**Kick-off: collaborative robot arm for bench work**

Our customers pick, check and load parts beside their operators, with no room for a fence. They need a six-axis collaborative robot arm with a camera at its wrist and a suction nozzle as its first tool. Plan for 1,000 a year.

**Performance**
- Payload 12 kg, tool included, with its centre up to 40 mm beyond the tool face.
- Reach 1,300 mm from the shoulder's swing axis to the last joint's axis.
- Travel each way: first and last joints 240°, third 150°, others 160°.
- Speed: first two joints 100°/s, others 150°/s.
- Repeatability ±0.1 mm.
- The nozzle lifts 100 g parts at 0.8 bar of vacuum.

**Installation**
- Steel bench with four M10 threads on a 176 mm square. Footprint within 240 x 240 mm.
- Two people lift it: 42 kg at most, complete.
- Taken off for service and refitted, it returns within 0.5 mm at full reach.
- Our control cabinet supplies 48 V (15 A fuse, short peaks of 25 A, 300 W average), 24 V, two stop lines, CAN FD and a camera coax, all in one 12.5 mm cable.
- IP54, 5 to 45 °C.

**Tool end**
- ISO 9409-1-50-4-M6 face.
- Two M8 sockets: four inputs, four outputs, one analogue input, 24 V at 1.5 A.
- Status light and buttons for hand guiding.
- A 100 N knock must not damage the camera's mounting.

**Safety**
- ISO 10218-1 and ISO/TS 15066.
- The arm holds its load when power fails. One person can then free a joint by hand.

We have our own machining and assembly halls. Our suppliers cover sheet metal, forging, plastics, rubber, foundry work, composites, gear cutting, springs, surface treatment and electronics.

---

**What each joint has to hold**

The worst case is the arm level, with the wrist turned so that the payload lies farthest out. The payload's centre is then √(106² + 153²) = 186 mm beyond J4, and 636 + 558 + 186 = 1,380 mm from J2. Payload alone asks 12 × 9.81 × 1.38 = 162 N m of J2. With the arm's own weight I estimate just under 280 N m. The elbow gets 88 N m from the payload and about 40 from the forearm and wrist. J4 gets 22 and about 5.

**Forearm beside the upper arm**

With both arm tubes in one plane, a 150° fold leaves their centre lines 30° apart. Tubes of 55 and 40 mm radius would then overlap out to (55 + 40) / (2 sin 15°), about 180 mm from the elbow. So the forearm runs 129.7 mm beside the upper arm and folds past it. Each joint is carried from one side only, and a crossed roller bearing in its reducer takes the tilting moment.

**One hollow drive in three sizes**

A planetary reducer with one arc minute of play moves the hand 0.38 mm at 1.3 m, and J1 has no weight to keep that play on one side. I choose strain wave reducers. A frameless motor sits on the same axis, because cables must pass through the middle.

- J1 and J2: reducer size 32, ratio 121 with the circular spline as output, good for 281 N m on average. The motor gives 3.0 × 121 × 0.8 = 290 N m.
- J3: size 25, ratio 101. The gear allows 140 N m and the motor gives 145.
- J4 to J6: size 17, ratio 101. The motor gives 34 N m and I rate the joint at 32.

J1 doesn't lift the arm, but its bearing carries at least J2's moment, so it takes J2's module. The bearing's moment limit has still to be confirmed with its maker. Speeds are 120°/s at J1 and J2 and 180°/s elsewhere, or 2,420 and 3,030 rpm at the motors. Stretched and loaded, J2 has 353 − 280 = 73 N m left to accelerate upward. Against roughly 48 kg m², with the motor's rotor counted through the gear, that takes about 1.4 s to full speed.

Each joint has an incremental encoder ring on the motor shaft and a 19-bit absolute one on the output's cable tube. One step of the latter is 0.016 mm at 1.3 m.

**A pin that stops the motor shaft**

J2's brake must hold 280 / 121 = 2.3 N m at the motor. A spring-applied disc brake of that size keeps a coil of some 10 W on inside a sealed joint. Instead a spring drives a pin between the spokes of a steel star, and a solenoid holds the pin up with 1.5 W. The star is clamped between two friction facings, so it slips before the reducer is hurt: 0.38 × 200 N × 2 faces × 23.25 mm × 121 = 428 N m at the joint. That is 1.5 times the load and 7% under the gear's repeated peak of 459. Dry facings scatter by more, so the slip torque must be measured on every joint and corrected at the encoder hub.

The price is play. Once the pin has dropped, J2 can fall up to 90 / 121 = 0.74° before it catches. The energy gained then slips the facings by 280 / (428 − 280) = 1.9 times as much again. Together that is about 50 mm at the payload, plus the fall while the pin drops, before gear friction helps. In a normal stop the motors bring the arm to rest first. If power fails at full speed (2.09 rad/s downward), J2 slips on by 48 × 2.09² / (2 × 148) = 0.71 rad, almost 1 m at the payload. So each drive board must short its motor's windings when power fails. Their torque adds to the star's 428 N m in the reducer, so it must be limited to what the gear bears in a rare shock, and the drop that remains must be worked out.

The solenoid's rod ends in a knob above the drive board. With the cap off and the link held, one person pulls it and moves the joint. J2's stretched arm weighs 280 / 1.38 = 203 N at the payload, too much to hold from the knob, so the shorted windings must let it sink slowly.

**Castings between the drums**

A drawn tube would need an adapter at each end to meet drums of different sizes, which adds two joints to the load path. I cast waisted tubes in A356, with sockets at both ends. The upper tube is 54 mm in radius at its waist, with a wall of about 4 mm. Even the brake's 428 N m gives only 428,000 / 32,800 = 13 MPa there, so stiffness and casting set the wall.

At 1,000 a year, gravity dies with sand cores suit the housings. The necks are wider inside than at their machined mouths, so a steel core couldn't be drawn. High-pressure die casting, which won't take a sand core, is out.

Links meet in spigots, each clocked by a dowel. Radial countersunk screws, set 0.1 mm off their countersinks, draw the faces together. At J2's flange the brake's 428 N m over a 66 mm radius is 6.5 kN, or 324 N on each of 20 M4 screws. Rubber bands cover the screws. On the two tubes these bands lie 4 to 7 mm from the seams and leave them open to spray, so the tubes' end faces get a film of flange sealant, renewed whenever a seam is opened.

Caps are moulded in PC-ABS on silicone gaskets. Their screws' holes lead into the joint, so a nylon washer seals each head. Output flanges are turned from 7075, shafts from 42CrMo4. Stars and pressure plates are laser-cut from hardened strip.

**Looms that twist, a hose that swings**

Slip rings would put a wearing contact in the camera's fast signal. Six looms run from board to board instead. Where they pass a joint they twist inside a tube with a 27, 17 or 14 mm bore. As far as the elbow the 48 V runs on four contacts: 15 / 4 = 3.75 A each, on contacts of 5 A.

The drive boards of J1 to J3 lose 5 to 7 W. An aluminium block under each leads this into the casting.

The vacuum hose stays outside under four straps, so it can be changed without opening a joint.

**Hand, camera and light**

The tool flange and the end module are turned from 6061. A milled frame carries the camera, so the moulded shells don't set its aim. Two 3 mm dowels 20 mm apart, each with 0.02 mm of play, hold it within ±0.06°. A 100 N knock at the frame's foot bends its 26 x 7 mm leg to 100 × 85 / 212 = 40 MPa. The shells' countersunk screws are set in neutral silicone, because their holes open inside.

Eight lamps on the tool board shine down the pipes of a clear ring. The two buttons on the camera lie flush, because the hose sweeps over them.

**A foot that goes back to its place**

The bench has threads but no dowels. A 212 mm square plate stays on it and carries two dowels for the cast base. The base stands turned by 45° on the plate, so its bolts fall between the bench screws and the cable gland points to a corner. The dowels stand 176 mm apart and the foot slides over them with a hole and a slot, 0.02 mm oversize. That allows 0.02 / 176 × 1,310 + 0.01 = 0.16 mm each way at full reach.

Metal on metal, the cover under the base would let spray in round its edge. A soft silicone gasket, squeezed from 1.5 to 1.2 mm, lies between them, and thread locker fills the through holes of the cover's screws.

**Building and opening it**

Each joint is built on the bench from both ends of its housing: shaft and motor, reducer, brake, output with cable tube, encoders, board. J2 is screwed to J1 before both go on the base, because a straight driver reaches all round its flange only there. The arm then grows upward, each loom led into the next link before that seam is shut. Caps, tool and hose come last. For service, two caps are opened and two looms unplugged to free J3, J4 or J5. J2 has to come off together with J1.

**Check against the brief**

- Payload: J4 has margin, 27 against 32 N m. The elbow has little, 128 estimated against 140, and J2 almost none, 280 estimated against 281 N m. Both moments must be worked out again from weighed links. To be tested.
- Reach: met, 636.1 + 557.9 + 106 = 1,300 mm.
- Travel: the joints meet it, with 270, 180, 166, 180, 180 and 270°. Over a wide bench the elbow meets the top at about 100° of J2, so J2's target is missed there. Question to the buyer: is 100° enough there, or should the arm stand on a pedestal? Even then the plate's corners, 146 mm from J1's axis, would stop the upper arm at about 150°. The hose's wrist loop has little to spare, and its lower end must pay out about 370 mm. To be tested. There are no hard stops, so the looms depend on the controller's limits. A joint freed without power has not even these, so every joint needs a hard stop. All but J3 travel a full turn or more, which a fixed stop can't allow, so theirs must trail along.
- Speed: 120 and 180°/s by design, to be tested under load. Beside people the speeds asked are missed at every joint and in any pose. With the arm stretched, 100°/s would be 1.75 × 1.38 = 2.4 m/s at the payload, and the controller's limit of 0.25 m/s leaves J2 about 10°/s. Even J6 at 150°/s would swing the camera's front, 109 mm from its axis, at 2.62 × 0.109 = 0.29 m/s. J2 at rated torque and full speed delivers 588 W, so the controller must share the supply among the joints. Question to the buyer: are the full speeds needed beside people, or only with nobody in reach?
- Average power and repeatability: to be tested.
- Nozzle: met on paper. 0.08 N/mm² on a 6.8 mm lip gives 2.9 N against 1 N.
- Footprint 212 mm of 240, mass 36.6 kg of 42: met. The plate's holes match the bench's 176 mm square.
- Refit: the dowels' play allows 0.16 mm each way, so up to 0.32 mm between two fittings. Dirt under the foot would add to it, so to be tested.
- Cabinet lines: provided for. The camera's coax loses an estimated 18.5 dB of the 19.5 that its link bears, which must be measured.
- IP54: to be tested. Running gaps, caps, camera and sockets have seals, the base cover has its gasket and the caps' screws have their washers. The camera shells' countersunk screws and the tubes' end faces rely on sealant.
- 5 to 45 °C: to be tested at both ends. A hot solenoid pulls an estimated 0.93 N against a spring of 0.69. Holding the stretched load takes 280 / (121 × 0.8) = 2.9 of the 3.0 N m that J2's motor can give continuously, so its heat in the closed joint has to be worked out.
- Tool face: met, with four M6 on a 50 mm circle, a 63 mm spigot and a 31.5 mm recess. Light: met, with eight lamps. Buttons: four are there, one of which frees the arm for hand guiding. ISO 10218-1 asks for an enabling device there, so it must be settled whether the safety-rated limits let a plain button do.
- Sockets: all signals are there. The eight-pin socket's contacts are rated for just the 1.5 A asked, so to be tested.
- Camera knock: met for stress in the leg, 40 MPa against a yield of at least 240, to be tested for the whole mounting.
- Holding at power loss and hand release: missed. From full speed J2 falls almost 1 m before its star holds it, and one person who frees J2 has 203 N to hold at the payload. How the windings are shorted, what torque that puts on the reducer, and how far and how fast the arm then sinks have to be worked out.
- Safety standards: missed as long as that is open. At 120°/s the payload moves at 2.09 × 1.38 = 2.9 m/s, too fast to hit anyone. So beside people the controller keeps every point of arm and tool to 0.25 m/s, the manual reduced speed of ISO 10218-1, until measured contacts allow more. That costs cycle time. With 73 N m to spare, J2 would run on by 48 × 2.09² / (2 × 73) = 1.44 rad from full speed downward. From 0.25 / 1.38 = 0.18 rad/s it runs on by 48 × 0.18² / (2 × 73) = 0.011 rad, or 15 mm. The limits on stopping distance and force have still to be set from measurements, and all three must be safety-rated. Both encoders of a joint share one read head, so it must be checked that a single fault can't defeat the limits.

**Next steps**

The model below has no shorted windings, hard stops or pedestal. The first two steps hold up its release.

1. Shorting the windings, with a drop test, and hard stops for the joints.
2. Limits on stopping distance and force, and the safety rating of all limits, with measurements of contacts and stops.
3. The buyer's answers on a pedestal and on speed beside people.

design.py (build123d, millimetres) builds the pieces and their assembly, and ends with product, the parts list, where each made piece names the folder of its shop programs. Its other words: bodies: what moves as one, the first standing still; joins: how the copies of a body hold; joints: a tree, each at 0 in the pose drawn; stops: copies that meet at the end of a range; couples: gears, screws, belts and cables; springs: their two ends; order: each copy with the way it comes from, and how far; show: about six seconds of the product at work; stands: false if it is held, hung or bolted down; mounted: what a wall, door or bench holds; yearly: how many are made in a year; spec: the ratings, loads, sizes and flows of such a product; drives: what moves each axis; tools: tool points with their payload; harnesses: wires and cables with their ends, holds and runs, cut to length. Part 1 of 4:

FILE: design.py
"""Six-axis collaborative arm, 12 kg and 1300 mm, with wrist camera and suction nozzle, on its bench plate."""

import functools
import math
from dataclasses import dataclass

from build123d import *


# ---------------------------------------------------------------- axes
SHOULDER_HEIGHT = 165.2  # foot to J2
UPPER_LENGTH = 636.1  # J2 to J3
FORE_LENGTH = 557.9  # J3 to J4
UPPER_OFFSET = 180  # J1 to the upper arm's centre line
FORE_OFFSET = 129.7  # back from there to the forearm's
WRIST_STEP = 106  # forearm to J5, and J4 to J6
TOOL_REACH = 113.2  # J5 to the tool face
BASE_TURN = 45  # the foot on its plate
POSE = {1: -14, 2: 8, 3: 133.5, 4: -51.5, 5: 90, 6: -11}  # from upright and stretched
TRAVEL = {1: 270, 2: 180, 3: 166, 4: 180, 5: 180, 6: 270}  # each way
PAYLOAD = 12  # tool included, with its centre up to 40 beyond the tool face: J2 then holds under 280 N m with arm and wrist stretched

# ---------------------------------------------------------------- fits and threads
SPIGOT_PLAY = 0.04  # on the diameter, off the shaft
RING_PLAY = 0.06  # of the large spigots between the links
DRAW = 0.1  # a spigot's threads lie this much nearer its shoulder than the countersinks, so that the screws draw the faces together
KEY_PROUD, KEY_HOLE = 2, 2.3  # the dowel that clocks a socket stands out of its face, into a hole in the spigot's shoulder
DOWEL_SLIP = 0.02  # oversize reamer, for the hole that a dowel slides into
O_CORD, O_GROOVE, O_DEEP, O_RECESS = 1.5, 2, 1.15, 8  # the gear's face seals are squeezed 23% and fill 77% of a groove
GLUE_PLAY = 0.06  # for retaining compound
PRESS = 0.04  # on a ground seat
RUBBER_GRIP = 0.1  # on the radius of a seal or bush that is pushed into a bore
SEAT_OVER = 0.01  # k5 journals
LEAD = 0.5  # lead-in chamfer
BREAK = 0.3  # broken edge
CAST_STOCK = 1.2
PITCH = {2: 0.4, 2.5: 0.45, 3: 0.5, 4: 0.7, 5: 0.8, 6: 1, 10: 1.5}  # screws, nuts and standoffs that clamp metal are set with thread locker
CLEAR = {2: 2.4, 2.5: 2.9, 3: 3.4, 4: 4.5, 5: 5.5, 6: 6.6, 10: 11}
CAP_HEAD = {2: (3.8, 1.5), 3: (5.5, 2.5), 4: (7, 3), 5: (8.5, 4), 6: (10, 5), 10: (16, 8)}  # ISO 4762: head, key
BUTTON_HEAD = {3: (5.7, 2)}  # ISO 7380
SUNK_KEY = {2.5: 1.5, 3: 2, 4: 2.5, 5: 3, 6: 4}  # ISO 10642
SUNK_HEAD = 2.24  # times the thread
SUNK_BELOW = 0.2


@dataclass(frozen=True)
class Ring:
    """A spigot in a socket, clocked by a dowel in the socket's face and drawn up by radial screws under a rubber band."""
    r: float  # outside
    band: float  # width of the band
    fit: float  # radius of the socket
    m: int
    count: int
    screw: int  # length
    row: float  # the screws lie this far into the band, away from the socket's face
    dowel: tuple = (3, 8)
    lip: float = 0  # on a tube: seam to band
    flare: float = 0  # the band grows by this toward the seam

    @property
    def floor(self):
        return self.r - BAND_THICK

    @property
    def spigot(self):
        return self.lip + self.band + 3

    @property
    def bore(self):
        return self.fit - self.m - 3

    @property
    def dowel_deep(self):
        return self.dowel[1] - KEY_PROUD


BAND_THICK, BAND_GRIP = 1, 0.25
SHOULDER_RING = Ring(r=72, band=12, fit=66, m=4, count=20, screw=12, row=7)  # screws and dowels under all bands
ROOT_RING = Ring(r=69.5, band=12, fit=63.5, m=5, count=12, screw=12, row=6, lip=7, flare=1.7)
ELBOW_RING = Ring(r=58, band=12, fit=52, m=4, count=12, screw=12, row=7, lip=7)
FORE_RING = Ring(r=45, band=10, fit=39, m=4, count=8, screw=12, row=5, lip=5)
WRIST_RING = Ring(r=41, band=8, fit=36, m=2.5, count=12, screw=8, row=4.8, dowel=(2, 6), lip=4)

# ---------------------------------------------------------------- joint modules
RUN_GAP = 0.5  # housing to output flange
GAP_RING, GAP_RING_PROUD = 3, 0.5  # pale ring beside the bright edge of the shoulder's flanges
PILOT, COLLAR_GAP = 3.8, 0.4  # the flange's collar round the circular spline, and its gap in the housing
WIPER_CORD, WIPER_Z, WIPER_GROOVE = 1.78, 1.8, (2, 1.58)  # the groove in that collar: wide, and deep from the housing's bore
BRIM = 3  # the flexspline's flange
SEAL_WIDTH = 4
BEARING_WIDTH = 7  # 68 series
BEARING_SECTION = 6
PRELOAD_GAP = 0.8  # wave washer behind the rear bearing
SHIELD_SPIGOT, SHIELD_FLANGE, SHIELD_LIP, SHIELD_HUB = 1.5, 3.5, 7.5, 9
FRICTION, FRICTION_THICK, PRESSURE_THICK, RATCHET_THICK = 0.38, 0.5, 1, 2
KEYWAY_WIDE, KEYWAY_DEEP, TONGUE_PLAY = 4, 1.4, 0.2  # in the motor shaft, for the pressure plates
SPOKE_ROOT, SPOKE_END, RATCHET_RING = 7, 3, 6
HUB_PITCH, HUB_RELIEF, HUB_LONG, HUB_STEP, SPANNER_HOLE, SPANNER_DEEP = 0.75, 1.2, 4.5, 0.7, 2, 1.2
MAGNET_THICK, AIR_GAP = 1.5, 0.5
PIN_STEM, PIN_PLAY, PIN_COLLAR, BUSH_D = 5, 0.04, 12, 8  # diameters
PIN_LONG, PIN_COLLAR_THICK, PIN_STROKE, PIN_EDGE, BUSH_LONG = 8.5, 3, 3, 0.15, 8
TANG_THICK, TANG_HIGH, EYE_D, EYE_Z = 1.6, 4.5, 2, 2.5
CLEVIS_SLOT, CLEVIS_GAP, LINK_D = 2.2, 0.5, 1.5  # the link lets solenoid and bush stand 0.25 out of line
LINK_Z = EYE_Z + (EYE_D - LINK_D) / 2
# At full speed a gap of the ratchet passes in 4.9 ms or more; in that time the spring drives the pin through the ratchet's whole thickness, upside down too.
SPRING_OUTER, SPRING_WIRE, SPRING_FITTED, SPRING_FREE, SPRING_COILS = 6.5, 0.4, 6.5, 11.6, 3.5  # 0.69 N with the pin dropped, which a hot solenoid still lifts; 1.67 N lifted
SOLENOID_D, SOLENOID_LONG, SOLENOID_THREAD, SOLENOID_PITCH, SOLENOID_POLE, PLUNGER_D, ROD_D = 13, 14, 10, 0.75, 9.5, 5, 2.5
KNOB_THREAD, KNOB_D, KNOB_NECK, KNOB_HEAD, KNOB_STUD = 2, 9, 4.5, 2, 2.5
CARRIER_THICK, BOARD_GAP, BOARD_THICK = 2, 6, 1.6
KNOB_Z = SPRING_FITTED + CARRIER_THICK + SOLENOID_LONG + PIN_STROKE + 0.5  # above the pin's collar
READER_ANGLE, READER_WIDE, READER_SCREWS = 215, 7, 13
TUBE_WALL, TAIL_WIDTH = 1.5, 4  # at the cable tube's two seats; its bearing is of the 67 series
NUT_PITCH, NUT_RELIEF, NUT_HIGH, NUT_FLAT, NUT_WALL = 0.5, 1, 3, 1.4, 3  # the cable tube's nut
TONGUE_WIDE, TONGUE_LONG, TIE_NOTCH = 8, 5, 3  # a tie holds the trunk on this tongue of a drive board
SADDLE_DEEP, SADDLE_WALL, SADDLE_SEAT, SADDLE_NOSE = 3.8, 0.8, 1.4, 2.5  # a soft saddle on the tongue keeps the wires off its edges
BRIDGE_ANGLE, BRIDGE_WIDE, BRIDGE_LEG, BRIDGE_HEEL, BRIDGE_HEAD, BRIDGE_SCREWS = 135, 22, 8, 2, 4.5, 12  # heat bridge under the transistors
BRIDGE_CLEAR, BRIDGE_PLAY, BRIDGE_THREAD = 2, 0.6, 7  # from the ratchet's tips; in the carrier plate's window
PAD_FREE, PAD_FITTED = 1, 0.8
POST_D, POST_HIGH, POST_SHANK, POST_R = 5.6, 10, 4.2, 15.5  # the shoulder's thick trunk is tied upright, to a post on the tongue
PILLAR_FLATS, PILLAR_THREAD, SHIELD_PILLAR = 5, 8, 18
BRIDGE_HIGH = SHIELD_FLANGE + SHIELD_PILLAR + CARRIER_THICK + BOARD_GAP - SHIELD_HUB - PAD_FITTED
CAP_DRAFT = 1
WASHER_BORE, WASHER_D, WASHER_THICK = 3.1, 6, 0.5  # seals a cap's screw
TRIM_NARROW, TRIM_LIP = 2.5, 2
TRIM_SQUEEZE, TRIM_GIVE = 0.4, 0.1  # the gasket is squeezed by this much and this share of its height: 11 to 21% all round
BLEND = 0.55  # fullness of the blend from drum to neck


def tan(degrees):
    return math.tan(math.radians(degrees))


@dataclass(eq=False)
class Size:
    """One size of joint. z runs from the housing's front face toward the cap; the neck points along +x. Round sizes are radii."""
    name: str
    ring: Ring
    drum: float
    wall: float
    front: float  # front face to the neck's axis
    back: float  # neck's axis to the top of the cap
    seam: float  # joint axis to the end of the blend
    mouth: float  # neck's axis to the middle of the slanted rim
    rim_slant: float
    skirt_slant: float  # of the cap's edge
    cap_wall: float
    bevel: tuple  # the cap's chamfer: wide, high
    dish: tuple  # land, slope and depth of the cap's dish
    pocket: float  # round a cap screw
    pillars: int
    pillar_r: float
    last_pillar: float
    rim: float  # bright edge of the output flange
    web: float  # floor of the output flange
    gear: int
    ratio: int
    gear_r: float
    spline_r: float
    spline: float  # width of the circular spline
    roller: float  # width of the crossed roller bearing
    fixed_r: float
    output_r: float
    outputs: int
    m: int  # of the gear's screws
    fixed_screw: int
    output_screw: int
    motor_r: float
    gap_r: float
    rotor_r: float
    stack: float
    winding: float
    journal: float
    nose: float
    nose_seal: float  # outside
    hub_r: float  # of the encoder hub's thread
    tube: float
    tail: float  # both seats of the cable tube
    tail_r: float  # outside of its bearing
    tip: float  # of the ratchet
    spokes: int
    notch: float  # width of the motor leads' way
    passage: float  # width of the trunk's way, which its finished plug passes
    o_rings: tuple  # inside diameters of the face seals under the circular spline and under the flexspline's brim
    wave: tuple  # the brake's wave washer: outside and inside diameter, sheet, working height, newtons there
    waves: int  # nested
    preload: float  # newtons of the bearings' wave washer, which holds the motor shaft forward against the wave generator's thrust
    knob: float  # height of the release knob
    motor_nm: float  # without end
    amps: float
    gear_nm: tuple  # largest average and repeated peak of the high-torque series
    rated: float  # no more than the gear's average, or the motor through the gear at 80%
    peak: float  # the controller's limit
    speed: float

    def __post_init__(self):
        self.inner = self.drum - self.wall
        self.top = self.front + self.back
        self.socket = self.seam + self.ring.band  # face of a neck that takes an output flange
        self.out_face = -RUN_GAP - self.rim
        self.out_end = self.out_face - self.ring.band
        self.pitch_r = round(self.gear * 1.27, 1)
        self.seat = self.spline + 1 + self.roller + BRIM
        self.bulkhead = self.seat + min(2 * self.m + 1, 10)
        self.sleeve = self.motor_r + self.wall + 0.5
        self.bearing_r = self.journal + BEARING_SECTION
        self.front_seat = self.bearing_r + 0.015  # G7, for retaining compound
        self.seal_r = self.journal + 3.5
        self.bearing_z = self.seat + SEAL_WIDTH + 0.5
        self.stack_z = self.bearing_z + BEARING_WIDTH + 0.5 + self.winding
        self.shield_z = self.stack_z + self.stack + self.winding + 0.5 + SHIELD_SPIGOT
        self.rear_z = self.shield_z - SHIELD_SPIGOT
        self.collar_z = self.rear_z + BEARING_WIDTH
        self.ratchet_z = self.shield_z + SHIELD_HUB + FRICTION_THICK
        self.friction_zs = self.ratchet_z - FRICTION_THICK, self.ratchet_z + RATCHET_THICK
        self.pressure_zs = self.friction_zs[0] - PRESSURE_THICK, self.friction_zs[1] + FRICTION_THICK
        self.wave_zs = [self.pressure_zs[1] + PRESSURE_THICK + k * self.wave[2] for k in range(self.waves)]
        self.hub_z = self.wave_zs[0] + 0.5
        self.shaft_end = self.hub_z + HUB_LONG
        self.magnet_z = self.shaft_end + AIR_GAP + MAGNET_THICK  # face of both encoder rings
        self.tail_z = self.magnet_z + AIR_GAP
        self.nut_z = self.tail_z + TAIL_WIDTH
        self.tube_end = self.nut_z + NUT_HIGH
        self.carrier_z = self.shield_z + SHIELD_FLANGE + SHIELD_PILLAR
        self.board_z = self.carrier_z + CARRIER_THICK + BOARD_GAP
        self.boss_z = self.board_z + BOARD_THICK + self.last_pillar
        self.plate_r = self.pillar_r + 3.3
        self.rib_r = self.plate_r + 0.2  # where a rib stands above the rim
        self.gasket_r = self.plate_r + 0.5
        self.collar_r = self.gear_r - COLLAR_GAP
        self.friction_rs = self.journal + 0.5, self.journal + RATCHET_RING
        self.slip = FRICTION * self.waves * self.wave[4] * sum(self.friction_rs) / 1000 * (self.ratio + 1)
        assert self.slip < self.gear_nm[1]
        self.track_r = self.journal + 4.5  # the motor's encoder ring lies outside this, the output's inside
        self.disc_r = self.track_r + 3
        self.way_r = self.tail - TUBE_WALL
        self.eye_r = self.tube + 2  # hole in the drive board
        self.tie_r = self.eye_r - TONGUE_LONG / 2
        self.pin_r = self.tip + PIN_STEM / 2 + 0.5
        self.notch_r = self.sleeve + 2.5
        self.groove_r, self.recess_r = (self.o_rings[0] + O_CORD) / 2, self.o_rings[1] / 2 + O_CORD
        self.reader_r = self.disc_r - 1
        self.pillar_start = 180 / self.pillars
        self.fixed_start = 15 if self.pillars == 3 else 0  # between the ribs
        self.rim_z = self.front + self.mouth
        self.skirt_z = self.rim_z + TRIM_NARROW + self.drum * (tan(self.rim_slant) - tan(self.skirt_slant))
        self.low_z = self.rim_z - self.drum * tan(self.rim_slant) - 2


FIXED_SCREWS = 12
SHOULDER = Size("Shoulder", SHOULDER_RING, drum=74.5, wall=4.5, front=80.5, back=95, seam=79, mouth=49, rim_slant=23, skirt_slant=18.5,
                cap_wall=2.5, bevel=(11, 7), dish=(3, 4, 2.5), pocket=4.5, pillars=4, pillar_r=65.5, last_pillar=37, rim=8, web=11,
                gear=32, ratio=120, gear_r=71, spline_r=55, spline=14, roller=22, fixed_r=66, output_r=50, outputs=12, m=5, fixed_screw=35, output_screw=35,
                motor_r=47, gap_r=33, rotor_r=25, stack=30, winding=6, journal=20, nose=17.5, nose_seal=21, hub_r=18, tube=15.5, tail=15, tail_r=18.5, tip=38, spokes=4,
                notch=20, passage=28, o_rings=(86, 118),
                wave=(51.6, 43.5, 0.6, 2.4, 100), waves=2, preload=230, knob=5.3, motor_nm=3.0, amps=15, gear_nm=(281, 459), rated=281, peak=353, speed=120)
ELBOW = Size("Elbow", ELBOW_RING, drum=60, wall=4, front=63.5, back=79, seam=62.5, mouth=39.5, rim_slant=23, skirt_slant=18.5,
             cap_wall=2.5, bevel=(12, 7), dish=(3, 4, 2.5), pocket=4.5, pillars=4, pillar_r=51.5, last_pillar=17, rim=4, web=8,
             gear=25, ratio=100, gear_r=55, spline_r=42.5, spline=10, roller=19, fixed_r=51, output_r=38.5, outputs=12, m=4, fixed_screw=30, output_screw=25,
             motor_r=38, gap_r=26, rotor_r=19, stack=26, winding=5, journal=15, nose=14, nose_seal=17.5, hub_r=13.5, tube=11, tail=10, tail_r=13.5, tip=30, spokes=3,
             notch=18, passage=28, o_rings=(66, 92),
             wave=(39.6, 33.2, 0.5, 1.9, 70), waves=2, preload=145, knob=5.3, motor_nm=1.8, amps=12, gear_nm=(140, 204), rated=140, peak=157, speed=180)
WRIST = Size("Wrist", WRIST_RING, drum=43, wall=3.5, front=49, back=58, seam=45, mouth=23.5, rim_slant=27, skirt_slant=22,
             cap_wall=2, bevel=(8, 5), dish=(1.5, 2.5, 1.5), pocket=3.4, pillars=3, pillar_r=35.5, last_pillar=8, rim=3.5, web=6.4,
             gear=17, ratio=100, gear_r=40, spline_r=30, spline=6.5, roller=15, fixed_r=37, output_r=27, outputs=8, m=3, fixed_screw=25, output_screw=20,
             motor_r=25, gap_r=18, rotor_r=14, stack=14, winding=3, journal=12.5, nose=11, nose_seal=14, hub_r=11, tube=9, tail=8.5, tail_r=11.5, tip=23.5, spokes=3,
             notch=14, passage=22, o_rings=(45, 66),
             wave=(31.6, 26.4, 0.4, 1.6, 50), waves=1, preload=70, knob=2.5, motor_nm=0.42, amps=4.4, gear_nm=(51, 70), rated=32, peak=54, speed=180)
SIZES = (SHOULDER, ELBOW, WRIST)
SIZE_OF = {1: SHOULDER, 2: SHOULDER, 3: ELBOW, 4: WRIST, 5: WRIST, 6: WRIST}
COOLED = (SHOULDER, ELBOW)  # their boards lose 5 to 7 W, a wrist's under 2
WRIST_RAIL = "+48V_WRIST"  # behind the elbow board's fuse
TRUNK_ROWS = (
    ["+48V", "+48V", "+24V", "GND", "GND", "CAN_H", "CAN_L"],
    ["+48V", "+48V", "GND", "GND", "STOP_A", "GND", "STOP_B"])
TRUNK_PINS = {  # Micro-Fit counts its pins row by row, PHD column by column
    **dict.fromkeys((SHOULDER, ELBOW), [net for row in TRUNK_ROWS for net in row]), WRIST: [net for column in zip(*TRUNK_ROWS) for net in column]}
ENCODER_PINS = ["+3V3", "GND", "ENC_A", "ENC_B", "ENC_Z", "ABS_CLK", "ABS_DATA", "ABS_CS"]
DIGITAL_PINS = ["+24V_TOOL", "DI0", "DI1", "DI2", "DO0", "DO1", "DO2", "GND"]
ANALOGUE_PINS = ["+24V_TOOL", "DI3", "DO3", "AI", "GND"]
TOOL_AMPS = 1.5
CAMERA_PINS = ["+5V", "TRIGGER", "FLASH", "GND", "VISION", "GND", "GRIPPER", "GND"]
BUTTON_PINS = ["FREE", "GND", "POINT", "GND"]
TOOL_PINS = ["+24V", None, "GND", "GND", None, None, "CAN_H", "CAN_L"]
PHASES, BRAKE_PINS = ["PHASE_U", "PHASE_V", "PHASE_W"], ["+12V_RUN", "BRAKE"]
PLUG_RADII = {  # axis to the pins of a drive board's sockets
    SHOULDER: dict(shaft=40, neck=27, motor=28, brake=33, encoder=28, coax=23),
    ELBOW: dict(shaft=37, neck=19, motor=21, brake=27, encoder=25.5, coax=18),
    WRIST: dict(shaft=27.5, neck=15, motor=13.5, brake=24, encoder=21.5, coax=15),
}
ENCODER_PLUG_ANGLES = {SHOULDER: (228, 205), ELBOW: (236, 180), WRIST: (228, 210)}  # where it stands, and the way it opens
BRAKE_PLUG_ANGLE = 312
COAX_PITCH = 6  # of the two U.FL sockets by which the camera's line crosses a board
TOOL_PLUG_R, TOOL_PLUG_ANGLES, TOOL_COAX_AT = 19, (200, 262, 85), (14, 13.5)
TOOL_TRUNK_ANGLE, TOOL_TRUNK_R, TOOL_TIE_R = 140, 25, 7  # the tool board's trunk socket, and the tie before it
LEAD_SLOT = 10  # the motor leads leave the stator sleeve toward +y

# ---------------------------------------------------------------- arms: (radius, distance from the lower axis)
UPPER_WAIST = [(60.5, 150), (56.5, 200), (55, 250), (54, 340), (54.5, 420), (55.7, 480)]
UPPER_WALL = 4
FORE_WAIST = [(43, 135), (40.5, 230), (39, 340), (39.5, 440)]
FORE_WALL = 3.5
BEND_SEAM = 70  # J3 to the forearm tube
BEND_FACE = FORE_OFFSET - ELBOW.front + ELBOW.out_face
BEND_WALL = 4.5

# ---------------------------------------------------------------- base
PLATE_SIDE, PLATE_THICK, PLATE_CORNER, PLATE_HOLES = 212, 30, 10, 176
PLATE_SINK_D, PLATE_SINK, PLATE_THREAD, BENCH_SCREW = 18, 11, 20, 30
FOOT_R, FOOT_THICK, CONE_R, BASE_WALL, BASE_MOUTH, BASE_DRAFT = 103, 12, 97, 7, 66, 2
BASE_TOP = SHOULDER_HEIGHT - SHOULDER.front + SHOULDER.out_face
BASE_NECK = BASE_TOP - SHOULDER_RING.band
BOLT_R, BOLT_POCKET, BOLT_SEAT = 88, 26, 13
DOWEL_D, DOWEL_LONG, DOWEL_DEEP, DOWEL_SLOT = 6, 12, 7, 2  # two in the plate; the foot slides over them with a hole and a slot that is this much longer
COVER_R, COVER_THICK, COVER_RECESS, COVER_SCREW_R = 77, 1.5, 4, 71.5
COVER_SEAL_FREE, COVER_SEAL_FITTED = 1.5, 1.2  # the cover's gasket, for which the foot is recessed deeper
GLAND_Z, GLAND_FACE, GLAND_BOSS, GLAND_THREAD, GLAND_PITCH, GLAND_FLATS, GLAND_HIGH, GLAND_RIBS = 32, 100, 36, 20, 1.5, 25, 28, 12
CABLE_D = 12.5
EARTH_ANGLE, EARTH_WASHER = 135, 0.8  # earth screw on a bare lug inside the foot

# ---------------------------------------------------------------- end module, in the frame of J6's output; +x points to the camera
TOOL_FACE = WRIST.front - TOOL_REACH
MODULE_BORE, MODULE_FLOOR, MODULE_END = 33, -36, -40
MODULE_FLAT, MODULE_PILOT, MODULE_SCREW_R, MODULE_SCREWS = 38, 10, 18, 6
MODULE_DOWEL, MODULE_DOWEL_DEEP = (3, 8), 5  # clocks the tool flange
LIGHT_HIGH, LIGHT_BORE, LAMP_R, LAMP_HOLE, LAMPS, LAMP_START = 5, 25, 28.5, 4, 8, 25
PIPE_D, PIPE_GAP, PIPE_DRAFT, LIGHT_LIP = 3, 1.5, 1, 1  # a light pipe rises to each lamp and ends this far under the board
LIGHT_BED = 0.2  # the light ring lies in silicone, so that the tool flange seats on metal
TOOL_BOARD_R, TOOL_BOARD_SPACER, TOOL_BOARD_SCREW_R, TOOL_BOARD_SCREWS = 32, 3, 27.5, (47.5, 182.5, 272.5)
PORT_Z, SOCKET_ANGLES, BUTTON_ANGLES = -20, (202, 250), (85, 125)
SOCKET_THREAD, SOCKET_PITCH, SOCKET_LONG = 8, 0.5, 10
PORT_SEAL_D, PORT_SEAL_FREE, PORT_SEAL_FITTED, SPOT_D = 11, 1, 0.8, 12  # sockets and buttons seal on spot faces
BUTTON_THREAD, BUTTON_PITCH, BUTTON_LONG, BUTTON_HOLE, NUT_FLATS, NUT_THICK = 7, 0.75, 8.5, 7.2, 10, 2
BEZEL_D, KEY_D, BUTTON_HIGH = 11, 8, 1  # flat-topped buttons
FLANGE_SHOULDER = -52
FLANGE_D, FLANGE_BOLTS, FLANGE_RECESS, FLANGE_RECESS_DEEP, FLANGE_THREAD = 63, 50, 31.5, 6, 11  # ISO 9409-1-50-4-M6
CAMERA_BACK, CAMERA_MIDDLE, CAMERA_FRONT, CAMERA_WIDE = 54, 77, 109, 52  # it is widest and highest at its middle
CAMERA_TOP, CAMERA_DOME, CAMERA_SEAM, CAMERA_BOTTOM = -3, -36, -59, -127  # the dome springs from the hood's wall at the second height
CAMERA_FLAT, CUP_CORNER, CAMERA_HIP, HIP_SLOPE = 31, 3.5, (60, 23.5), 0.4  # width of the cup's back; where its corner runs into the flank, and the flank's slope there
NECK_WAIST, NECK_FLARE, NECK_TOP, NECK_DOME = (45, 19), (31, 24), -8, -21  # the hood flows into the end module through a waisted neck: (x, half width)
NECK_CHIN, NECK_THROAT, NECK_GAP = -49, 30, 0.2  # its lower edge rises from the seam to the drum on this radius
CAMERA_FULL, CAMERA_WALL, CAMERA_FLOOR, HOOD_DRAFT, CUP_DRAFT = 0.6, 2.4, 2.8, 3, 2  # fullness: 0.55 is an ellipse
LIP_HIGH, LIP_STEP, LIP_PLAY = 2, 1, 0.15  # the hood laps into the cup
GASKET_THICK, GASKET_WIDE, GASKET_GAP = 1.5, 2, 1.2  # a gasket lies under that lap
GROMMET_SQUEEZE = 0.4  # a grommet on the frame shuts the hood's neck
CAMERA_BUTTONS = [(73, -20), (71, -43)]
BUTTON_SINK, BUTTON_SEAT = BUTTON_HIGH + PORT_SEAL_FITTED, 2  # they lie flush, so that a hose slides over them; the wall under them
CAMERA_GROOVES, GROOVE_WIDE, GROOVE_DEEP, GROOVE_TOP = (-12, 0, 12), 4, 0.7, -64  # down the back of the cup
HOOD_BOSS = 7
FRAME_WIDE, FRAME_TOP, FRAME_NOSE, FRAME_LEG, FRAME_ARM, FRAME_BORE, FRAME_BEVEL = 26, -14, -39, (60, 67), 5, 13, 2.5  # inside the shells
FRAME_ARM_WIDE = 22  # the buttons' tails pass the arm as the hood goes on
FRAME_CORD, FRAME_GROOVE = 1, 0.8  # O-ring round the bore
FRAME_MIDDLE = (FRAME_TOP + FRAME_NOSE) / 2
FRAME_SCREWS = [(y, z) for y in (-10, 10) for z in (-23.5, -34)]
FRAME_DOWELS = [(y, -17.5) for y in (-10, 10)]  # pressed into the frame, sliding in the end module
SHELL_SCREWS = [(sum(FRAME_LEG) / 2, y) for y in (-9, 9)]
LENS_X, WINDOW_D, GLASS_D, GLASS_THICK = 83, 26, 31, 2
SENSOR_TOP, SENSOR_HIGH, SENSOR_WIDE, SENSOR_SCREWS = -72, 30, 29, (-79, -95)

# ---------------------------------------------------------------- suction tool
ADAPTER_D, ADAPTER_THICK, ADAPTER_LIP, ADAPTER_SEAT, DOWEL_PROUD = 71, 7, 5, 2, 5.3
STEM_D, STEM_END, STEM_PORT, STEM_FLAT, STEM_THREADS, PORT_ANGLE = 16, -142, -113, 7, (7, 14), 193
HOLDER_FLATS, HOLDER_BODY, HOLDER_ROD_D, HOLDER_ROD, CUP_D, CUP_HIGH = 10, 34, 7, 21, 8, 10
ELBOW_RISE, ELBOW_REACH, ELBOW_SWIVEL = 9, 12, 35  # hose fitting, swivelled up so that the hose rides over the camera's dome as J6 turns
HOSE_D = 4
STRAP_WIDE, STRAP_THICK, HOSE_LIFT = 17, 1.2, HOSE_D / 2 + 0.2
STRAPS = {  # link, place along it, radius of the tube, side on which the hose lies
    "Low strap": ("upper arm", 234, 55.4, 130),
    "High strap": ("upper arm", 481, 55.8, 85),
    "Elbow strap": ("forearm", 222, 40.7, 245),
    "Wrist strap": ("forearm", 394, 39.1, 150),
}


# ================================================================ sketch helpers
UP = (Align.CENTER, Align.CENTER, Align.MIN)
DOWN = (Align.CENTER, Align.CENTER, Align.MAX)


def corners(points):
    """Each corner of a closed profile as (start, middle, end). A third number is a chamfer, or a radius if it is negative."""
    out = []
    for before, here, after in zip(points[-1:] + points[:-1], points, points[1:] + points[:1]):
        at, size = Vector(*here[:2]), here[2] if len(here) > 2 else 0
        back, on = (Vector(*before[:2]) - at).normalized(), (Vector(*after[:2]) - at).normalized()
        half = math.radians(back.get_angle(on)) / 2
        leg = size if size >= 0 else -size / math.tan(half)
        middle = at + (back + on).normalized() * size * (1 - 1 / math.sin(half)) if size < 0 else None
        out.append((at + back * leg, middle, at + on * leg))
    return out


def section(points, plane=Plane.XZ):
    """The face inside a closed profile of (radius, height) corners."""
    found, edges = corners(points), []
    for (start, middle, end), following in zip(found, found[1:] + found[:1]):
        if (end - start).length > 1e-6:
            edges.append(Edge.make_line(start, end) if middle is None else Edge.make_three_point_arc(start, middle, end))
        edges.append(Edge.make_line(end, following[0]))
    return plane * Face(Wire(edges))


def annulus(inner, outer, z, high, edge=0):
    return [(inner, z, edge), (outer, z, edge), (outer, z + high, edge), (inner, z + high, edge)]


def core_d(m):
    return round(m - PITCH[m], 2)


def drilled(d, deep):
    Cylinder(d / 2, deep, align=DOWN, mode=Mode.SUBTRACT)


def tapped(m, deep):
    """A blind thread, drilled three pitches deeper."""
    drilled(m, deep)
    drilled(core_d(m), deep + 3 * PITCH[m])


def reamed(d, deep):
    drilled(d, deep)
    drilled(d - 0.2, deep + 0.6)


def led_in(d, deep):
    drilled(d, deep)
    Cone(d / 2, d / 2 + BREAK, BREAK, align=DOWN, mode=Mode.SUBTRACT)


def sink_d(m):
    return SUNK_HEAD * m + 2 * SUNK_BELOW


def countersunk(m, deep):
    r, wide = CLEAR[m] / 2, sink_d(m) / 2
    add(Solid.revolve(section([(0, -deep), (r, -deep), (r, r - wide), (wide + 0.1, 0.1), (0, 0.1)]), 360, Axis.Z), mode=Mode.SUBTRACT)


def facing(at, way):
    """A place whose z points the given way."""
    return Plane(at, z_dir=way).location


def circle_of(r, z, count, start=0, way=1):
    return [Rot(0, 0, start + 360 * k / count) * facing((r, 0, z), (0, 0, way)) for k in range(count)]


def radial(r, z, angle):
    return Rot(0, 0, angle) * facing((r, 0, z), (1, 0, 0))


def round_about(ring, r, z):
    """The places of a ring's screws, looking outward."""
    return [radial(r, z, 360 * (k + 0.5) / ring.count) for k in range(ring.count)]


def key_place(ring, z, angle=0, way=1):
    """The place of a ring's dowel, between two screws, on a face at z that looks the given way."""
    return circle_of((ring.fit + ring.floor) / 2, z, 1, angle, way)[0]


def dowel_seat(ring):
    drilled(ring.dowel[0], ring.dowel_deep)


def dowel_hole(ring):
    drilled(ring.dowel[0] + DOWEL_SLIP, KEY_HOLE)


def slanted(z, angle):
    """A plane that rises toward the neck."""
    return Plane((0, 0, z), z_dir=(-tan(angle), 0, 1))


def neck_frame(s):
    """z along the neck, from the joint's axis."""
    return Plane((0, 0, s.front), (0, 1, 0), (1, 0, 0)).location


NECK_KEY = 90  # a neck's dowel lies toward the cap


def make_ring(inner, outer, z, high, edge=0):
    with BuildPart() as ring:
        revolve(section(annulus(inner, outer, z, high, edge)), Axis.Z)
    return ring.part


# ================================================================ housings
def drum_skin(s, low=0):
    """The drum, flowing into its neck through four patches that are tangent to both."""
    k, w = 2 - math.sqrt(2), (1 + math.sqrt(2)) / 3  # a quarter circle as a rational cubic
    patches, border = [], []
    for side in (1, -1):
        for way in (1, -1):
            columns = []
            for across, along, lift, lead in zip((1, 1, k, 0), (0, k, 1, 1), (0, 1.05, 1, 1), (0.2, 0, 0, 0)):
                neck = Vector(s.seam, side * s.ring.r * across, s.front + way * s.ring.r * along)
                drum = Vector(s.drum * along, side * s.drum * across, s.front + way * (s.ring.r + s.seam - s.drum + 1) * lift)
                columns.append([neck, neck + Vector(BLEND * (drum.X - neck.X), 0, 0), drum + Vector(lead * s.drum, 0, BLEND * (neck.Z - drum.Z)), drum])
            patches.append(Face.make_bezier_surface(columns, [[weight] * 4 for weight in (1, w, w, 1)]))
            border.append(Edge.make_bezier(*(column[3] for column in columns), weights=[1, w, w, 1]))
    barrel = Solid.make_cylinder(s.drum, s.top - low, Plane((0, 0, low), (-1, 0, 0), (0, 0, 1))).faces()
    mouth = Face(Wire([Edge.make_circle(s.ring.r, Plane(neck_frame(s)).offset(s.seam), a, a + 90) for a in range(0, 360, 90)]))
    mantle = barrel.filter_by(GeomType.CYLINDER)[0].make_holes([Wire(border)])
    return Solid(Shell([mantle, *barrel.filter_by(GeomType.PLANE), mouth, *patches])).fix()


def housing_bores(s):
    """Gear seat, seal seat, bearing seat, room for the windings, stator seat."""
    floor, ledge = s.bearing_z + BEARING_WIDTH, s.motor_r - 1.2
    return [(0, -1), (s.gear_r + LEAD, -1), (s.gear_r + LEAD, 0), (s.gear_r, LEAD), (s.gear_r, s.seat), (s.seal_r, s.seat, LEAD),
            (s.seal_r, s.bearing_z), (s.front_seat, s.bearing_z), (s.front_seat, floor, LEAD), (ledge, floor), (ledge, s.stack_z),
            (s.motor_r, s.stack_z), (s.motor_r, s.shield_z - LEAD), (s.motor_r + 2 * LEAD, s.shield_z + LEAD), (0, s.shield_z + LEAD)]


def housing_room(s, spigot=None, stock=0, past=1):
    """What the sand core leaves hollow behind the bulkhead and in the neck. spigot: the ring of the tube that the neck enters."""
    wide = s.ring.r - s.wall
    if spigot:
        end, narrow = s.seam + spigot.spigot + past, spigot.bore
    else:
        end, narrow = s.socket + past, s.ring.fit - CAST_STOCK
    knee = s.seam - s.wall
    neck = [(0, 0), (wide, 0), (wide, knee - (wide - narrow), -3), (narrow, knee, -3), (narrow, end), (0, end)]
    with BuildPart() as room:
        revolve(section([(0, s.bulkhead), (s.inner, s.bulkhead, -3), (s.inner, s.top + past), (0, s.top + past)]), Axis.Z)
        revolve(neck_frame(s) * section(neck), Axis((0, 0, s.front), (1, 0, 0)))
        case = s.drum - 0.3  # the gear case and the stator sleeve stand in the room
        revolve(section([(0, -2), (case, -2), (case, s.bulkhead), (s.sleeve, s.bulkhead, -3), (s.sleeve, s.shield_z + stock), (0, s.shield_z + stock)]),
                Axis.Z, mode=Mode.SUBTRACT)
        for top, reach in {s.shield_z + stock: s.inner, s.shield_z: s.drum}.items():
            with BuildSketch(Plane.XY.offset(s.seat)):  # ribs tie the sleeve to the wall and carry the pillars
                with PolarLocations((s.motor_r + s.inner + 2) / 2, s.pillars, s.pillar_start):
                    RectangleRounded(s.inner + 2 - s.motor_r, 7, 2)
                Circle(reach, mode=Mode.INTERSECT)
            extrude(amount=top - s.seat, mode=Mode.SUBTRACT)
    return room.part


def make_housing(s, spigot=None):
    ring, neck, axis = spigot or s.ring, neck_frame(s), Axis((0, 0, s.front), (1, 0, 0))
    skin, room = drum_skin(s), housing_room(s, spigot)
    with BuildPart() as housing:
        add(skin)
        split(bisect_by=slanted(s.rim_z, s.rim_slant), keep=Keep.BOTTOM)
        Cylinder(s.rib_r, s.shield_z, align=UP)
        if spigot:
            r, end = ring.fit - RING_PLAY / 2, s.seam + ring.spigot
            revolve(neck * section([(0, s.seam - 1), (r, s.seam - 1), (r, end, LEAD), (0, end)]), axis)
        else:
            revolve(neck * section(annulus(0, ring.floor, s.seam - 1, ring.band + 1)), axis)
        add(room, mode=Mode.SUBTRACT)
        revolve(section(housing_bores(s)), Axis.Z, mode=Mode.SUBTRACT)
        # The brim's O-ring lies against the outer wall of its groove, inside the screws; the groove is as wide as a cutter that reaches it
        revolve(section(annulus(s.recess_r - O_RECESS, s.recess_r, s.seat, O_DEEP)), Axis.Z, mode=Mode.SUBTRACT)
        with Locations(circle_of(s.fixed_r, s.seat, FIXED_SCREWS, s.fixed_start, -1)):
            drilled(s.m, s.bulkhead - s.seat + 3)
        with Locations(circle_of(s.pillar_r, s.shield_z, s.pillars, s.pillar_start)):
            tapped(3, PILLAR_THREAD)
        with Locations((0, s.sleeve - s.wall, s.shield_z)):
            Box(LEAD_SLOT, 2 * s.wall + 2, s.winding + 2, align=DOWN, mode=Mode.SUBTRACT)
        if spigot:
            with Locations([neck * p for p in round_about(ring, ring.fit, s.seam + ring.lip + ring.row - DRAW)]):
                drilled(ring.m, ring.fit - ring.bore + 1)
            with Locations(neck * key_place(ring, s.seam, NECK_KEY)):
                dowel_hole(ring)
        else:
            revolve(neck * section(socket_bore(ring, s.socket, -ring.band - 0.5)), axis, mode=Mode.SUBTRACT)
            with Locations([neck * p for p in round_about(ring, ring.floor, s.socket - ring.row)]):
                countersunk(ring.m, ring.floor - ring.fit + 1)
            with Locations(neck * key_place(ring, s.socket, NECK_KEY)):
                dowel_seat(ring)
    return housing.part


def socket_bore(ring, face, deep):
    """A socket from its face inward, with its lead-in; deep has the sign of the way in."""
    lead = math.copysign(LEAD, deep)
    return [(0, face - lead), (ring.fit + 2 * LEAD, face - lead), (ring.fit, face + lead), (ring.fit, face + deep), (0, face + deep)]


# ================================================================ caps and bands
def skirt_r(s, z):
    return s.drum - (z - s.low_z) * tan(CAP_DRAFT)


def cap_profile(s, wall=0):
    """The outside of a cap, or with wall its inside, drawn on down past the slanted edge."""
    (wide, high), (land, slope, deep) = s.bevel, s.dish
    edge, top, low = skirt_r(s, s.top - high), s.top - wall, s.low_z - wall
    crest = edge - wide - 0.3 * wall
    dish = edge - wide - land + 0.25 * wall
    return [(0, low), (skirt_r(s, low) - wall, low), (edge - wall, s.top - high - 0.55 * wall, -1.5 if wall else -3), (crest, top),
            (dish, top), (dish - slope, top - deep, -2), (0, top - deep)]


def cap_outside(s):
    with BuildPart() as body:
        revolve(section(cap_profile(s)), Axis.Z)
        with BuildSketch(Plane.XY.offset(s.boss_z + s.cap_wall)):  # screw pockets, which run out through the chamfer
            with PolarLocations(s.pillar_r + 2 * s.pocket, s.pillars, s.pillar_start):
                SlotCenterToCenter(4 * s.pocket, 2 * s.pocket - 0.4)
        extrude(amount=12, taper=-1.5, mode=Mode.SUBTRACT)
    return body.part


def cap_room(s):
    boss = 2 * s.pocket + 1.4 * s.cap_wall
    with BuildPart() as room:
        revolve(section(cap_profile(s, s.cap_wall)), Axis.Z)
        with BuildSketch(Plane.XY.offset(s.boss_z)):  # bosses, joined to the skirt
            with PolarLocations(s.pillar_r + boss / 2, s.pillars, s.pillar_start):
                SlotCenterToCenter(boss, boss)
        extrude(amount=12, taper=-1.5, mode=Mode.SUBTRACT)
        with Locations(circle_of(s.pillar_r, s.boss_z + s.cap_wall, s.pillars, s.pillar_start)):
            Cylinder(CLEAR[3] / 2, s.cap_wall + 1, align=DOWN)
    return room.part


def make_cap(s):
    outside, room = cap_outside(s), cap_room(s)
    with BuildPart() as cap:
        add(outside)
        add(room, mode=Mode.SUBTRACT)
        split(bisect_by=slanted(s.skirt_z, s.skirt_slant), keep=Keep.TOP)
    return cap.part


def gasket_foot(s):
    """The gasket's underside before the cap squeezes it."""
    return slanted(s.rim_z - TRIM_SQUEEZE - TRIM_GIVE * (s.skirt_z - s.rim_z), s.rim_slant + TRIM_GIVE * (s.rim_slant - s.skirt_slant))


def make_cap_gasket(s):
    """The pale wedge under a cap is its gasket; a lip centres it in the skirt."""
    inside = s.gasket_r
    with BuildPart() as lip:
        revolve(section([(inside, s.low_z), (s.drum - s.cap_wall, s.low_z), (skirt_r(s, s.top) - s.cap_wall, s.top), (inside, s.top)]), Axis.Z)
        split(bisect_by=slanted(s.skirt_z + TRIM_LIP, s.skirt_slant), keep=Keep.BOTTOM)
    with BuildPart() as band:
        revolve(section([(inside, s.low_z), (s.drum, s.low_z), (skirt_r(s, s.top), s.top), (inside, s.top)]), Axis.Z)
        split(bisect_by=slanted(s.skirt_z, s.skirt_slant), keep=Keep.BOTTOM)
        add(lip.part)
        split(bisect_by=gasket_foot(s), keep=Keep.TOP)
    return band.part


def band_profile(ring):
    return [(ring.floor - BAND_GRIP, 0), (ring.r + ring.flare, 0), (ring.r, ring.band), (ring.floor - BAND_GRIP, ring.band)]


def make_cover_band(ring):
    with BuildPart() as band:
        revolve(section(band_profile(ring)), Axis.Z)
    return band.part


def make_gap_ring():
    return make_ring(SHOULDER.collar_r - BAND_GRIP, SHOULDER_RING.r + GAP_RING_PROUD, 0, GAP_RING)


# ================================================================ arm tubes and forearm bend
@dataclass(eq=False)
class Tube:
    """A waisted tube along z, with a socket at each end."""
    low: Ring
    high: Ring
    start: float
    end: float
    waist: list
    wall: float
    key: float  # angle of both dowels

    def ends(self):
        return (self.low, self.start, 1), (self.high, self.end, -1)


UPPER_TUBE = Tube(ROOT_RING, ELBOW_RING, SHOULDER.seam, UPPER_LENGTH - ELBOW.seam, UPPER_WAIST, UPPER_WALL, -NECK_KEY)
FORE_TUBE = Tube(FORE_RING, WRIST_RING, BEND_SEAM, FORE_LENGTH - WRIST.seam, FORE_WAIST, FORE_WALL, NECK_KEY)


def tube_skin(t, stock=0):
    lips = []
    for ring, z, way in t.ends():
        near, far = z + way * ring.lip, z + way * (ring.lip + ring.band)
        groove = [] if stock else [(ring.r + ring.flare, near), (ring.floor, near), (ring.floor, far)]
        lips.append([(0, z - way * stock), (ring.r + 1.5 * ring.flare, z - way * stock), *groove, (ring.r, far)])
    with BuildPart() as skin:
        with BuildSketch(Plane.XZ):
            with BuildLine():
                Polyline(*lips[1][::-1], *lips[0])
                Spline(lips[0][-1], *t.waist, lips[1][-1])
            make_face()
        revolve(axis=Axis.Z)
    return skin.part


def tube_room(t, past=1):
    mouths = [[(0, z - way * past), (ring.fit - CAST_STOCK, z - way * past), (ring.fit - CAST_STOCK, z + way * (ring.spigot + 3))] for ring, z, way in t.ends()]
    with BuildPart() as room:
        revolve(section([*mouths[0], *((r - t.wall, z) for r, z in t.waist), *mouths[1][::-1]]), Axis.Z)
    return room.part


def make_arm_tube(t):
    skin, room = tube_skin(t), tube_room(t)
    with BuildPart() as tube:
        add(skin)
        add(room, mode=Mode.SUBTRACT)
        for ring, z, way in t.ends():
            revolve(section(socket_bore(ring, z, way * (ring.spigot + 0.5))), Axis.Z, mode=Mode.SUBTRACT)
            with Locations(round_about(ring, ring.floor, z + way * (ring.lip + ring.row))):
                countersunk(ring.m, ring.floor - ring.fit + 1)
            with Locations(key_place(ring, z, t.key, -way)):
                dowel_seat(ring)
    return tube.part


BEND_SOCKET = Plane((0, -BEND_FACE, 0), (1, 0, 0), (0, 1, 0)).location  # z runs in from the face that meets J3's flange
BEND_KEYS = BEND_SOCKET * key_place(ELBOW_RING, 0, -NECK_KEY, -1), key_place(FORE_RING, BEND_SEAM, FORE_TUBE.key)


def quarter_bend(first, last, top):
    """A pipe bend that narrows from the radius at the elbow's flange to that of the forearm, which it reaches at the height top."""
    y, w, patches, mouths = ELBOW_RING.band - BEND_FACE, math.sqrt(0.5), [], ([], [])
    for side in (1, -1):
        for throat in (1, -1):
            columns = [[(first * a, y, first * b), ((first + last) / 2 * a, -last * b, first * b), (last * a, -last * b, top)]
                       for a, b in ((side, 0), (side, throat), (0, throat))]
            patches.append(Face.make_bezier_surface(columns, [[k, k * w, k] for k in (1, w, 1)]))
            for mouth, row in zip(mouths, (0, -1)):
                mouth.append(Edge.make_bezier(*(column[row] for column in columns), weights=[1, w, 1]))
    return Solid(Shell([*patches, *(Face(Wire(mouth)) for mouth in mouths)])).fix()


def bend_skin(stock=0):
    a, b = ELBOW_RING, FORE_RING
    r, end = b.fit - RING_PLAY / 2 + stock, BEND_SEAM + b.spigot + stock
    with BuildPart() as skin:
        add(quarter_bend(a.r, b.r, BEND_SEAM))
        if stock:
            revolve(section([(0, BEND_SEAM - 1), (b.r - 0.5, BEND_SEAM - 1), (b.r - 0.5, BEND_SEAM + stock), (0, BEND_SEAM + 3 * stock)]), Axis.Z)
        revolve(BEND_SOCKET * section(annulus(0, a.floor, -stock, a.band + 1 + stock)), Axis.Y)
        revolve(section([(0, BEND_SEAM - 1), (r, BEND_SEAM - 1), (r, end, 0 if stock else LEAD), (0, end)]), Axis.Z)
    return skin.part


def bend_room(past=1):
    a, b = ELBOW_RING, FORE_RING
    end = BEND_SEAM + b.spigot + past
    with BuildPart() as room:
        add(quarter_bend(a.r - BEND_WALL - 1.5, b.r - BEND_WALL, BEND_SEAM - 6))
        revolve(BEND_SOCKET * section(annulus(0, a.fit - CAST_STOCK, -past, a.band + 1 + past)), Axis.Y)
        revolve(section([(0, BEND_SEAM - 7), (b.fit, BEND_SEAM - 7), (b.bore, BEND_SEAM, -3), (b.bore, end), (0, end)]), Axis.Z)
    return room.part


def make_forearm_bend():
    a, b = ELBOW_RING, FORE_RING
    skin, room = bend_skin(), bend_room()
    with BuildPart() as bend:
        add(skin)
        add(room, mode=Mode.SUBTRACT)
        revolve(BEND_SOCKET * section(socket_bore(a, 0, a.band + 0.5)), Axis.Y, mode=Mode.SUBTRACT)
        with Locations([BEND_SOCKET * p for p in round_about(a, a.floor, a.row)]):
            countersunk(a.m, a.floor - a.fit + 1)
        with Locations(round_about(b, b.fit, BEND_SEAM + b.lip + b.row - DRAW)):
            drilled(b.m, b.fit - b.bore + 1)
        with Locations(BEND_KEYS[0]):
            dowel_seat(a)
        with Locations(BEND_KEYS[1]):
            dowel_hole(b)
    return bend.part


# ================================================================ base
BOLT_PLACES = circle_of(BOLT_R, BOLT_SEAT, 4, 45)
FOOT_HOLE, FOOT_SLOT = circle_of(BOLT_R, 0, 2, 90, -1)
COVER_PLACES = circle_of(COVER_SCREW_R, COVER_RECESS, 4, 0, -1)
GLAND_PLACE = facing((-GLAND_FACE, 0, GLAND_Z), (-1, 0, tan(BASE_DRAFT)))
EARTH_PLACE = Rot(0, 0, EARTH_ANGLE) * Pos(BASE_MOUTH - 9, 0, FOOT_THICK)

def make_bench_plate():
    with BuildPart() as plate:
        with BuildSketch():
            RectangleRounded(PLATE_SIDE, PLATE_SIDE, PLATE_CORNER)
        extrude(amount=PLATE_THICK)
        chamfer(plate.edges().group_by(Axis.Z)[-1], 1)
        chamfer(plate.edges().group_by(Axis.Z)[0], LEAD)
        with Locations((0, 0, PLATE_THICK)):
            with GridLocations(PLATE_HOLES, PLATE_HOLES, 2, 2):
                drilled(CLEAR[10], PLATE_THICK)
                led_in(PLATE_SINK_D, PLATE_SINK)
            with PolarLocations(BOLT_R, 4, BASE_TURN + 45):
                tapped(10, PLATE_THREAD)
            with PolarLocations(BOLT_R, 2, BASE_TURN + 90):
                reamed(DOWEL_D, DOWEL_DEEP)
    return plate.part


def base_skin(stock=0):
    ring, half = SHOULDER_RING, GLAND_BOSS / 2
    neck = [(ring.r + 0.3, BASE_NECK), (ring.r, BASE_TOP + stock)] if stock else [(ring.r, BASE_NECK), (ring.floor, BASE_NECK), (ring.floor, BASE_TOP)]
    with BuildPart() as boss:  # for the cable gland
        with BuildSketch(Plane.YZ.offset(-ring.fit)):
            with Locations((0, GLAND_Z)):
                Circle(half)
            Polygon((-half - 3, 4), (half + 3, 4), (half - 0.2, GLAND_Z + 2), (0.2 - half, GLAND_Z + 2), align=None)
        extrude(amount=ring.fit - FOOT_R)
        split(bisect_by=Plane(GLAND_PLACE), keep=Keep.BOTTOM)
    with BuildPart() as skin:
        revolve(section([(0, -stock), (FOOT_R + 0.04 * stock, -stock), (FOOT_R - 0.5, FOOT_THICK, -1.5), (CONE_R, FOOT_THICK, -2),
                         (ring.r + 6, BASE_NECK - 9, -12), *neck, (0, BASE_TOP + stock)]), Axis.Z)
        add(boss.part)
        with BuildSketch(Plane.XY.offset(BOLT_SEAT)):  # bolt pockets
            with PolarLocations(BOLT_R + 2 + BOLT_POCKET / 2, 4, 45):
                SlotCenterToCenter(BOLT_POCKET, BOLT_POCKET)
        extrude(amount=BASE_NECK - BOLT_SEAT, taper=-BASE_DRAFT, mode=Mode.SUBTRACT)
    return skin.part


def base_room(past=1):
    bore = SHOULDER_RING.fit - CAST_STOCK
    with BuildPart() as room:
        revolve(section([(0, -past), (BASE_MOUTH, -past), (BASE_MOUTH, FOOT_THICK), (CONE_R - BASE_WALL, FOOT_THICK, -3),
                         (bore + 7, BASE_NECK - 13, -8), (bore, BASE_NECK - 4, -3), (bore, BASE_TOP + past), (0, BASE_TOP + past)]), Axis.Z)
        with BuildSketch():  # walls round the bolt pockets and the gland
            with PolarLocations(BOLT_R + 2, 4, 45):
                Circle(BOLT_POCKET / 2 + BASE_WALL + 1)
            with Locations((-GLAND_FACE, 0)):
                RectangleRounded(26, GLAND_BOSS, 5)
        extrude(amount=BASE_NECK, mode=Mode.SUBTRACT)
        with BuildSketch(EARTH_PLACE):  # lug for the earth screw
            with Locations((6, 0)):
                SlotCenterToCenter(12, 12)
        extrude(amount=COVER_RECESS + 2 - FOOT_THICK, mode=Mode.SUBTRACT)
    return room.part


def make_base():
    ring, skin, room, wide = SHOULDER_RING, base_skin(), base_room(), DOWEL_D + DOWEL_SLIP
    with BuildPart() as base:
        add(skin)
        add(room, mode=Mode.SUBTRACT)
        revolve(section(socket_bore(ring, BASE_TOP, -ring.band - 0.5)), Axis.Z, mode=Mode.SUBTRACT)
        Cylinder(COVER_R + 0.5, COVER_RECESS + COVER_SEAL_FITTED, align=UP, mode=Mode.SUBTRACT)
        with Locations(round_about(ring, ring.floor, BASE_TOP - ring.row)):
            countersunk(ring.m, ring.floor - ring.fit + 1)
        with Locations(key_place(ring, BASE_TOP)):
            dowel_seat(ring)
        with Locations(BOLT_PLACES):
            drilled(CLEAR[10], BOLT_SEAT)
        with Locations(FOOT_HOLE):
            reamed(wide, DOWEL_DEEP)
            Cone(wide / 2, wide / 2 + LEAD, LEAD, align=DOWN, mode=Mode.SUBTRACT)
        for more, deep, taper in ((0, DOWEL_DEEP, 0), (2 * LEAD, 2 * LEAD, 45)):  # the slot points at the hole
            with BuildSketch():
                with Locations(FOOT_SLOT.position):
                    SlotCenterToCenter(DOWEL_SLOT, wide + more, rotation=90)
            extrude(amount=deep, taper=taper, mode=Mode.SUBTRACT)
        with Locations(COVER_PLACES):
            drilled(3, FOOT_THICK)
        with Locations(EARTH_PLACE):
            drilled(4, FOOT_THICK)
        with Locations(GLAND_PLACE):
            drilled(GLAND_THREAD, GLAND_FACE - ring.r)
    return base.part


def make_base_cover():
    with BuildPart() as cover:
        with BuildSketch():
            Circle(COVER_R)
            with PolarLocations(COVER_SCREW_R, 4):
                Circle(CLEAR[3] / 2, mode=Mode.SUBTRACT)
        extrude(amount=COVER_THICK)
    return cover.part


def make_cover_gasket():
    """Drawn free."""
    with BuildPart() as gasket:
        with BuildSketch():
            Circle(COVER_R)
            Circle(BASE_MOUTH + 0.5, mode=Mode.SUBTRACT)
            with PolarLocations(COVER_SCREW_R, 4):
                Circle(CLEAR[3] / 2, mode=Mode.SUBTRACT)
        extrude(amount=COVER_SEAL_FREE)
    return gasket.part


def make_gland():
    with BuildPart() as gland:
        revolve(section([(CABLE_D / 2 + 1, -9), (GLAND_THREAD / 2, -9), (GLAND_THREAD / 2, 0), (11, 0), (11, 12), (12.3, 12), (12.3, GLAND_HIGH, -5),
                         (CABLE_D / 2, GLAND_HIGH), (CABLE_D / 2, 14), (CABLE_D / 2 + 1, 14)]), Axis.Z)
        for z, high in ((0, 6.5), (12, 9)):  # body and dome nut
            with BuildSketch(Plane.XY.offset(z)):
                RegularPolygon(GLAND_FLATS / 2, 6, major_radius=False)
                Circle(GLAND_THREAD / 2 - 1, mode=Mode.SUBTRACT)
            extrude(amount=high)
        with Locations(circle_of(12, 12, GLAND_RIBS, 180 / GLAND_RIBS)):  # grip ribs on the dome nut
            Cylinder(1.6, 11, align=UP)
    return gland.part


# ================================================================ made parts of a joint
def flange_profile(s):
    spigot, edge = s.ring.fit - RING_PLAY / 2, -RUN_GAP - (GAP_RING if s is SHOULDER else 0)
    return [(s.tail, s.out_end, BREAK), (spigot, s.out_end, LEAD), (spigot, s.out_face), (s.ring.r, s.out_face, BREAK),
            (s.ring.r, edge, BREAK), (s.collar_r, edge), (s.collar_r, PILOT, BREAK), (s.spline_r, PILOT, LEAD), (s.spline_r, 0),
            (s.nose_seal, 0, BREAK), (s.nose_seal, -SEAL_WIDTH), (s.tail, -SEAL_WIDTH)]


def flange_recess(s):
    """Room for the screws' heads, between the hub that holds the cable tube and the spigot."""
    return s.tail + 4, s.ring.fit - 2 * s.ring.m


def make_output_flange(s):
    wide, deep = WIPER_GROOVE
    with BuildPart() as flange:
        revolve(section(flange_profile(s)), Axis.Z)
        revolve(section(annulus(s.gear_r - deep, s.gear_r, WIPER_Z - wide / 2, wide)), Axis.Z, mode=Mode.SUBTRACT)
        revolve(section(annulus(s.groove_r - O_GROOVE / 2, s.groove_r + O_GROOVE / 2, -O_DEEP, O_DEEP)), Axis.Z, mode=Mode.SUBTRACT)
        revolve(section(annulus(*flange_recess(s), s.out_end, -s.out_end - s.web)), Axis.Z, mode=Mode.SUBTRACT)
        with Locations(circle_of(s.output_r, 0, s.outputs)):
            drilled(CLEAR[s.m], s.web)
        with Locations(round_about(s.ring, s.ring.fit, s.out_face - s.ring.row + DRAW)):
            drilled(s.ring.m, 2 * s.ring.m + 1)
        with Locations(key_place(s.ring, s.out_face, 0, -1)):
            reamed(s.ring.dowel[0] + DOWEL_SLIP, KEY_HOLE)
    return flange.part


def cable_tube_profile(s):
    """Pressed into the flange's hub; at its tail a nut clamps the output's encoder ring and a bearing against a shoulder."""
    seat, tail = s.tail + PRESS / 2, s.tail - SEAT_OVER / 2
    return [(s.way_r, s.out_end, BREAK), (seat, s.out_end, LEAD), (seat, -SEAL_WIDTH), (s.tube, -SEAL_WIDTH), (s.tube, s.shaft_end + AIR_GAP),
            (tail, s.shaft_end + AIR_GAP), (tail, s.tube_end, BREAK), (s.way_r, s.tube_end, BREAK)]


def relief(r, pitch, z, wide):
    """The groove in which a thread ends."""
    return annulus(r - 0.7 * pitch, r, z, wide)


def tube_relief(s):
    return relief(s.tail, NUT_PITCH, s.nut_z - NUT_RELIEF / 2, NUT_RELIEF)


def make_cable_tube(s):
    with BuildPart() as tube:
        revolve(section(cable_tube_profile(s)), Axis.Z)
        revolve(section(tube_relief(s)), Axis.Z, mode=Mode.SUBTRACT)
    return tube.part


def tube_nut_profile(s, bore):
    """Its nose bears on the bearing's inner ring only."""
    nose, r, z = s.tail + 1, s.tail + NUT_WALL, s.nut_z
    return [(bore, z), (nose, z), (nose, z + 0.5), (r, z + 0.5), (r, s.tube_end, BREAK), (bore, s.tube_end)]


def nut_flat(s):
    return s.tail + NUT_WALL - 1


def make_tube_nut(s):
    with BuildPart() as nut:
        revolve(section(tube_nut_profile(s, s.tail)), Axis.Z)
        with Locations(circle_of(nut_flat(s) + NUT_WALL / 2, s.tube_end, 2)):  # spanner flats
            Box(NUT_WALL, 2 * s.tail_r, NUT_FLAT, align=DOWN, mode=Mode.SUBTRACT)
    return nut.part
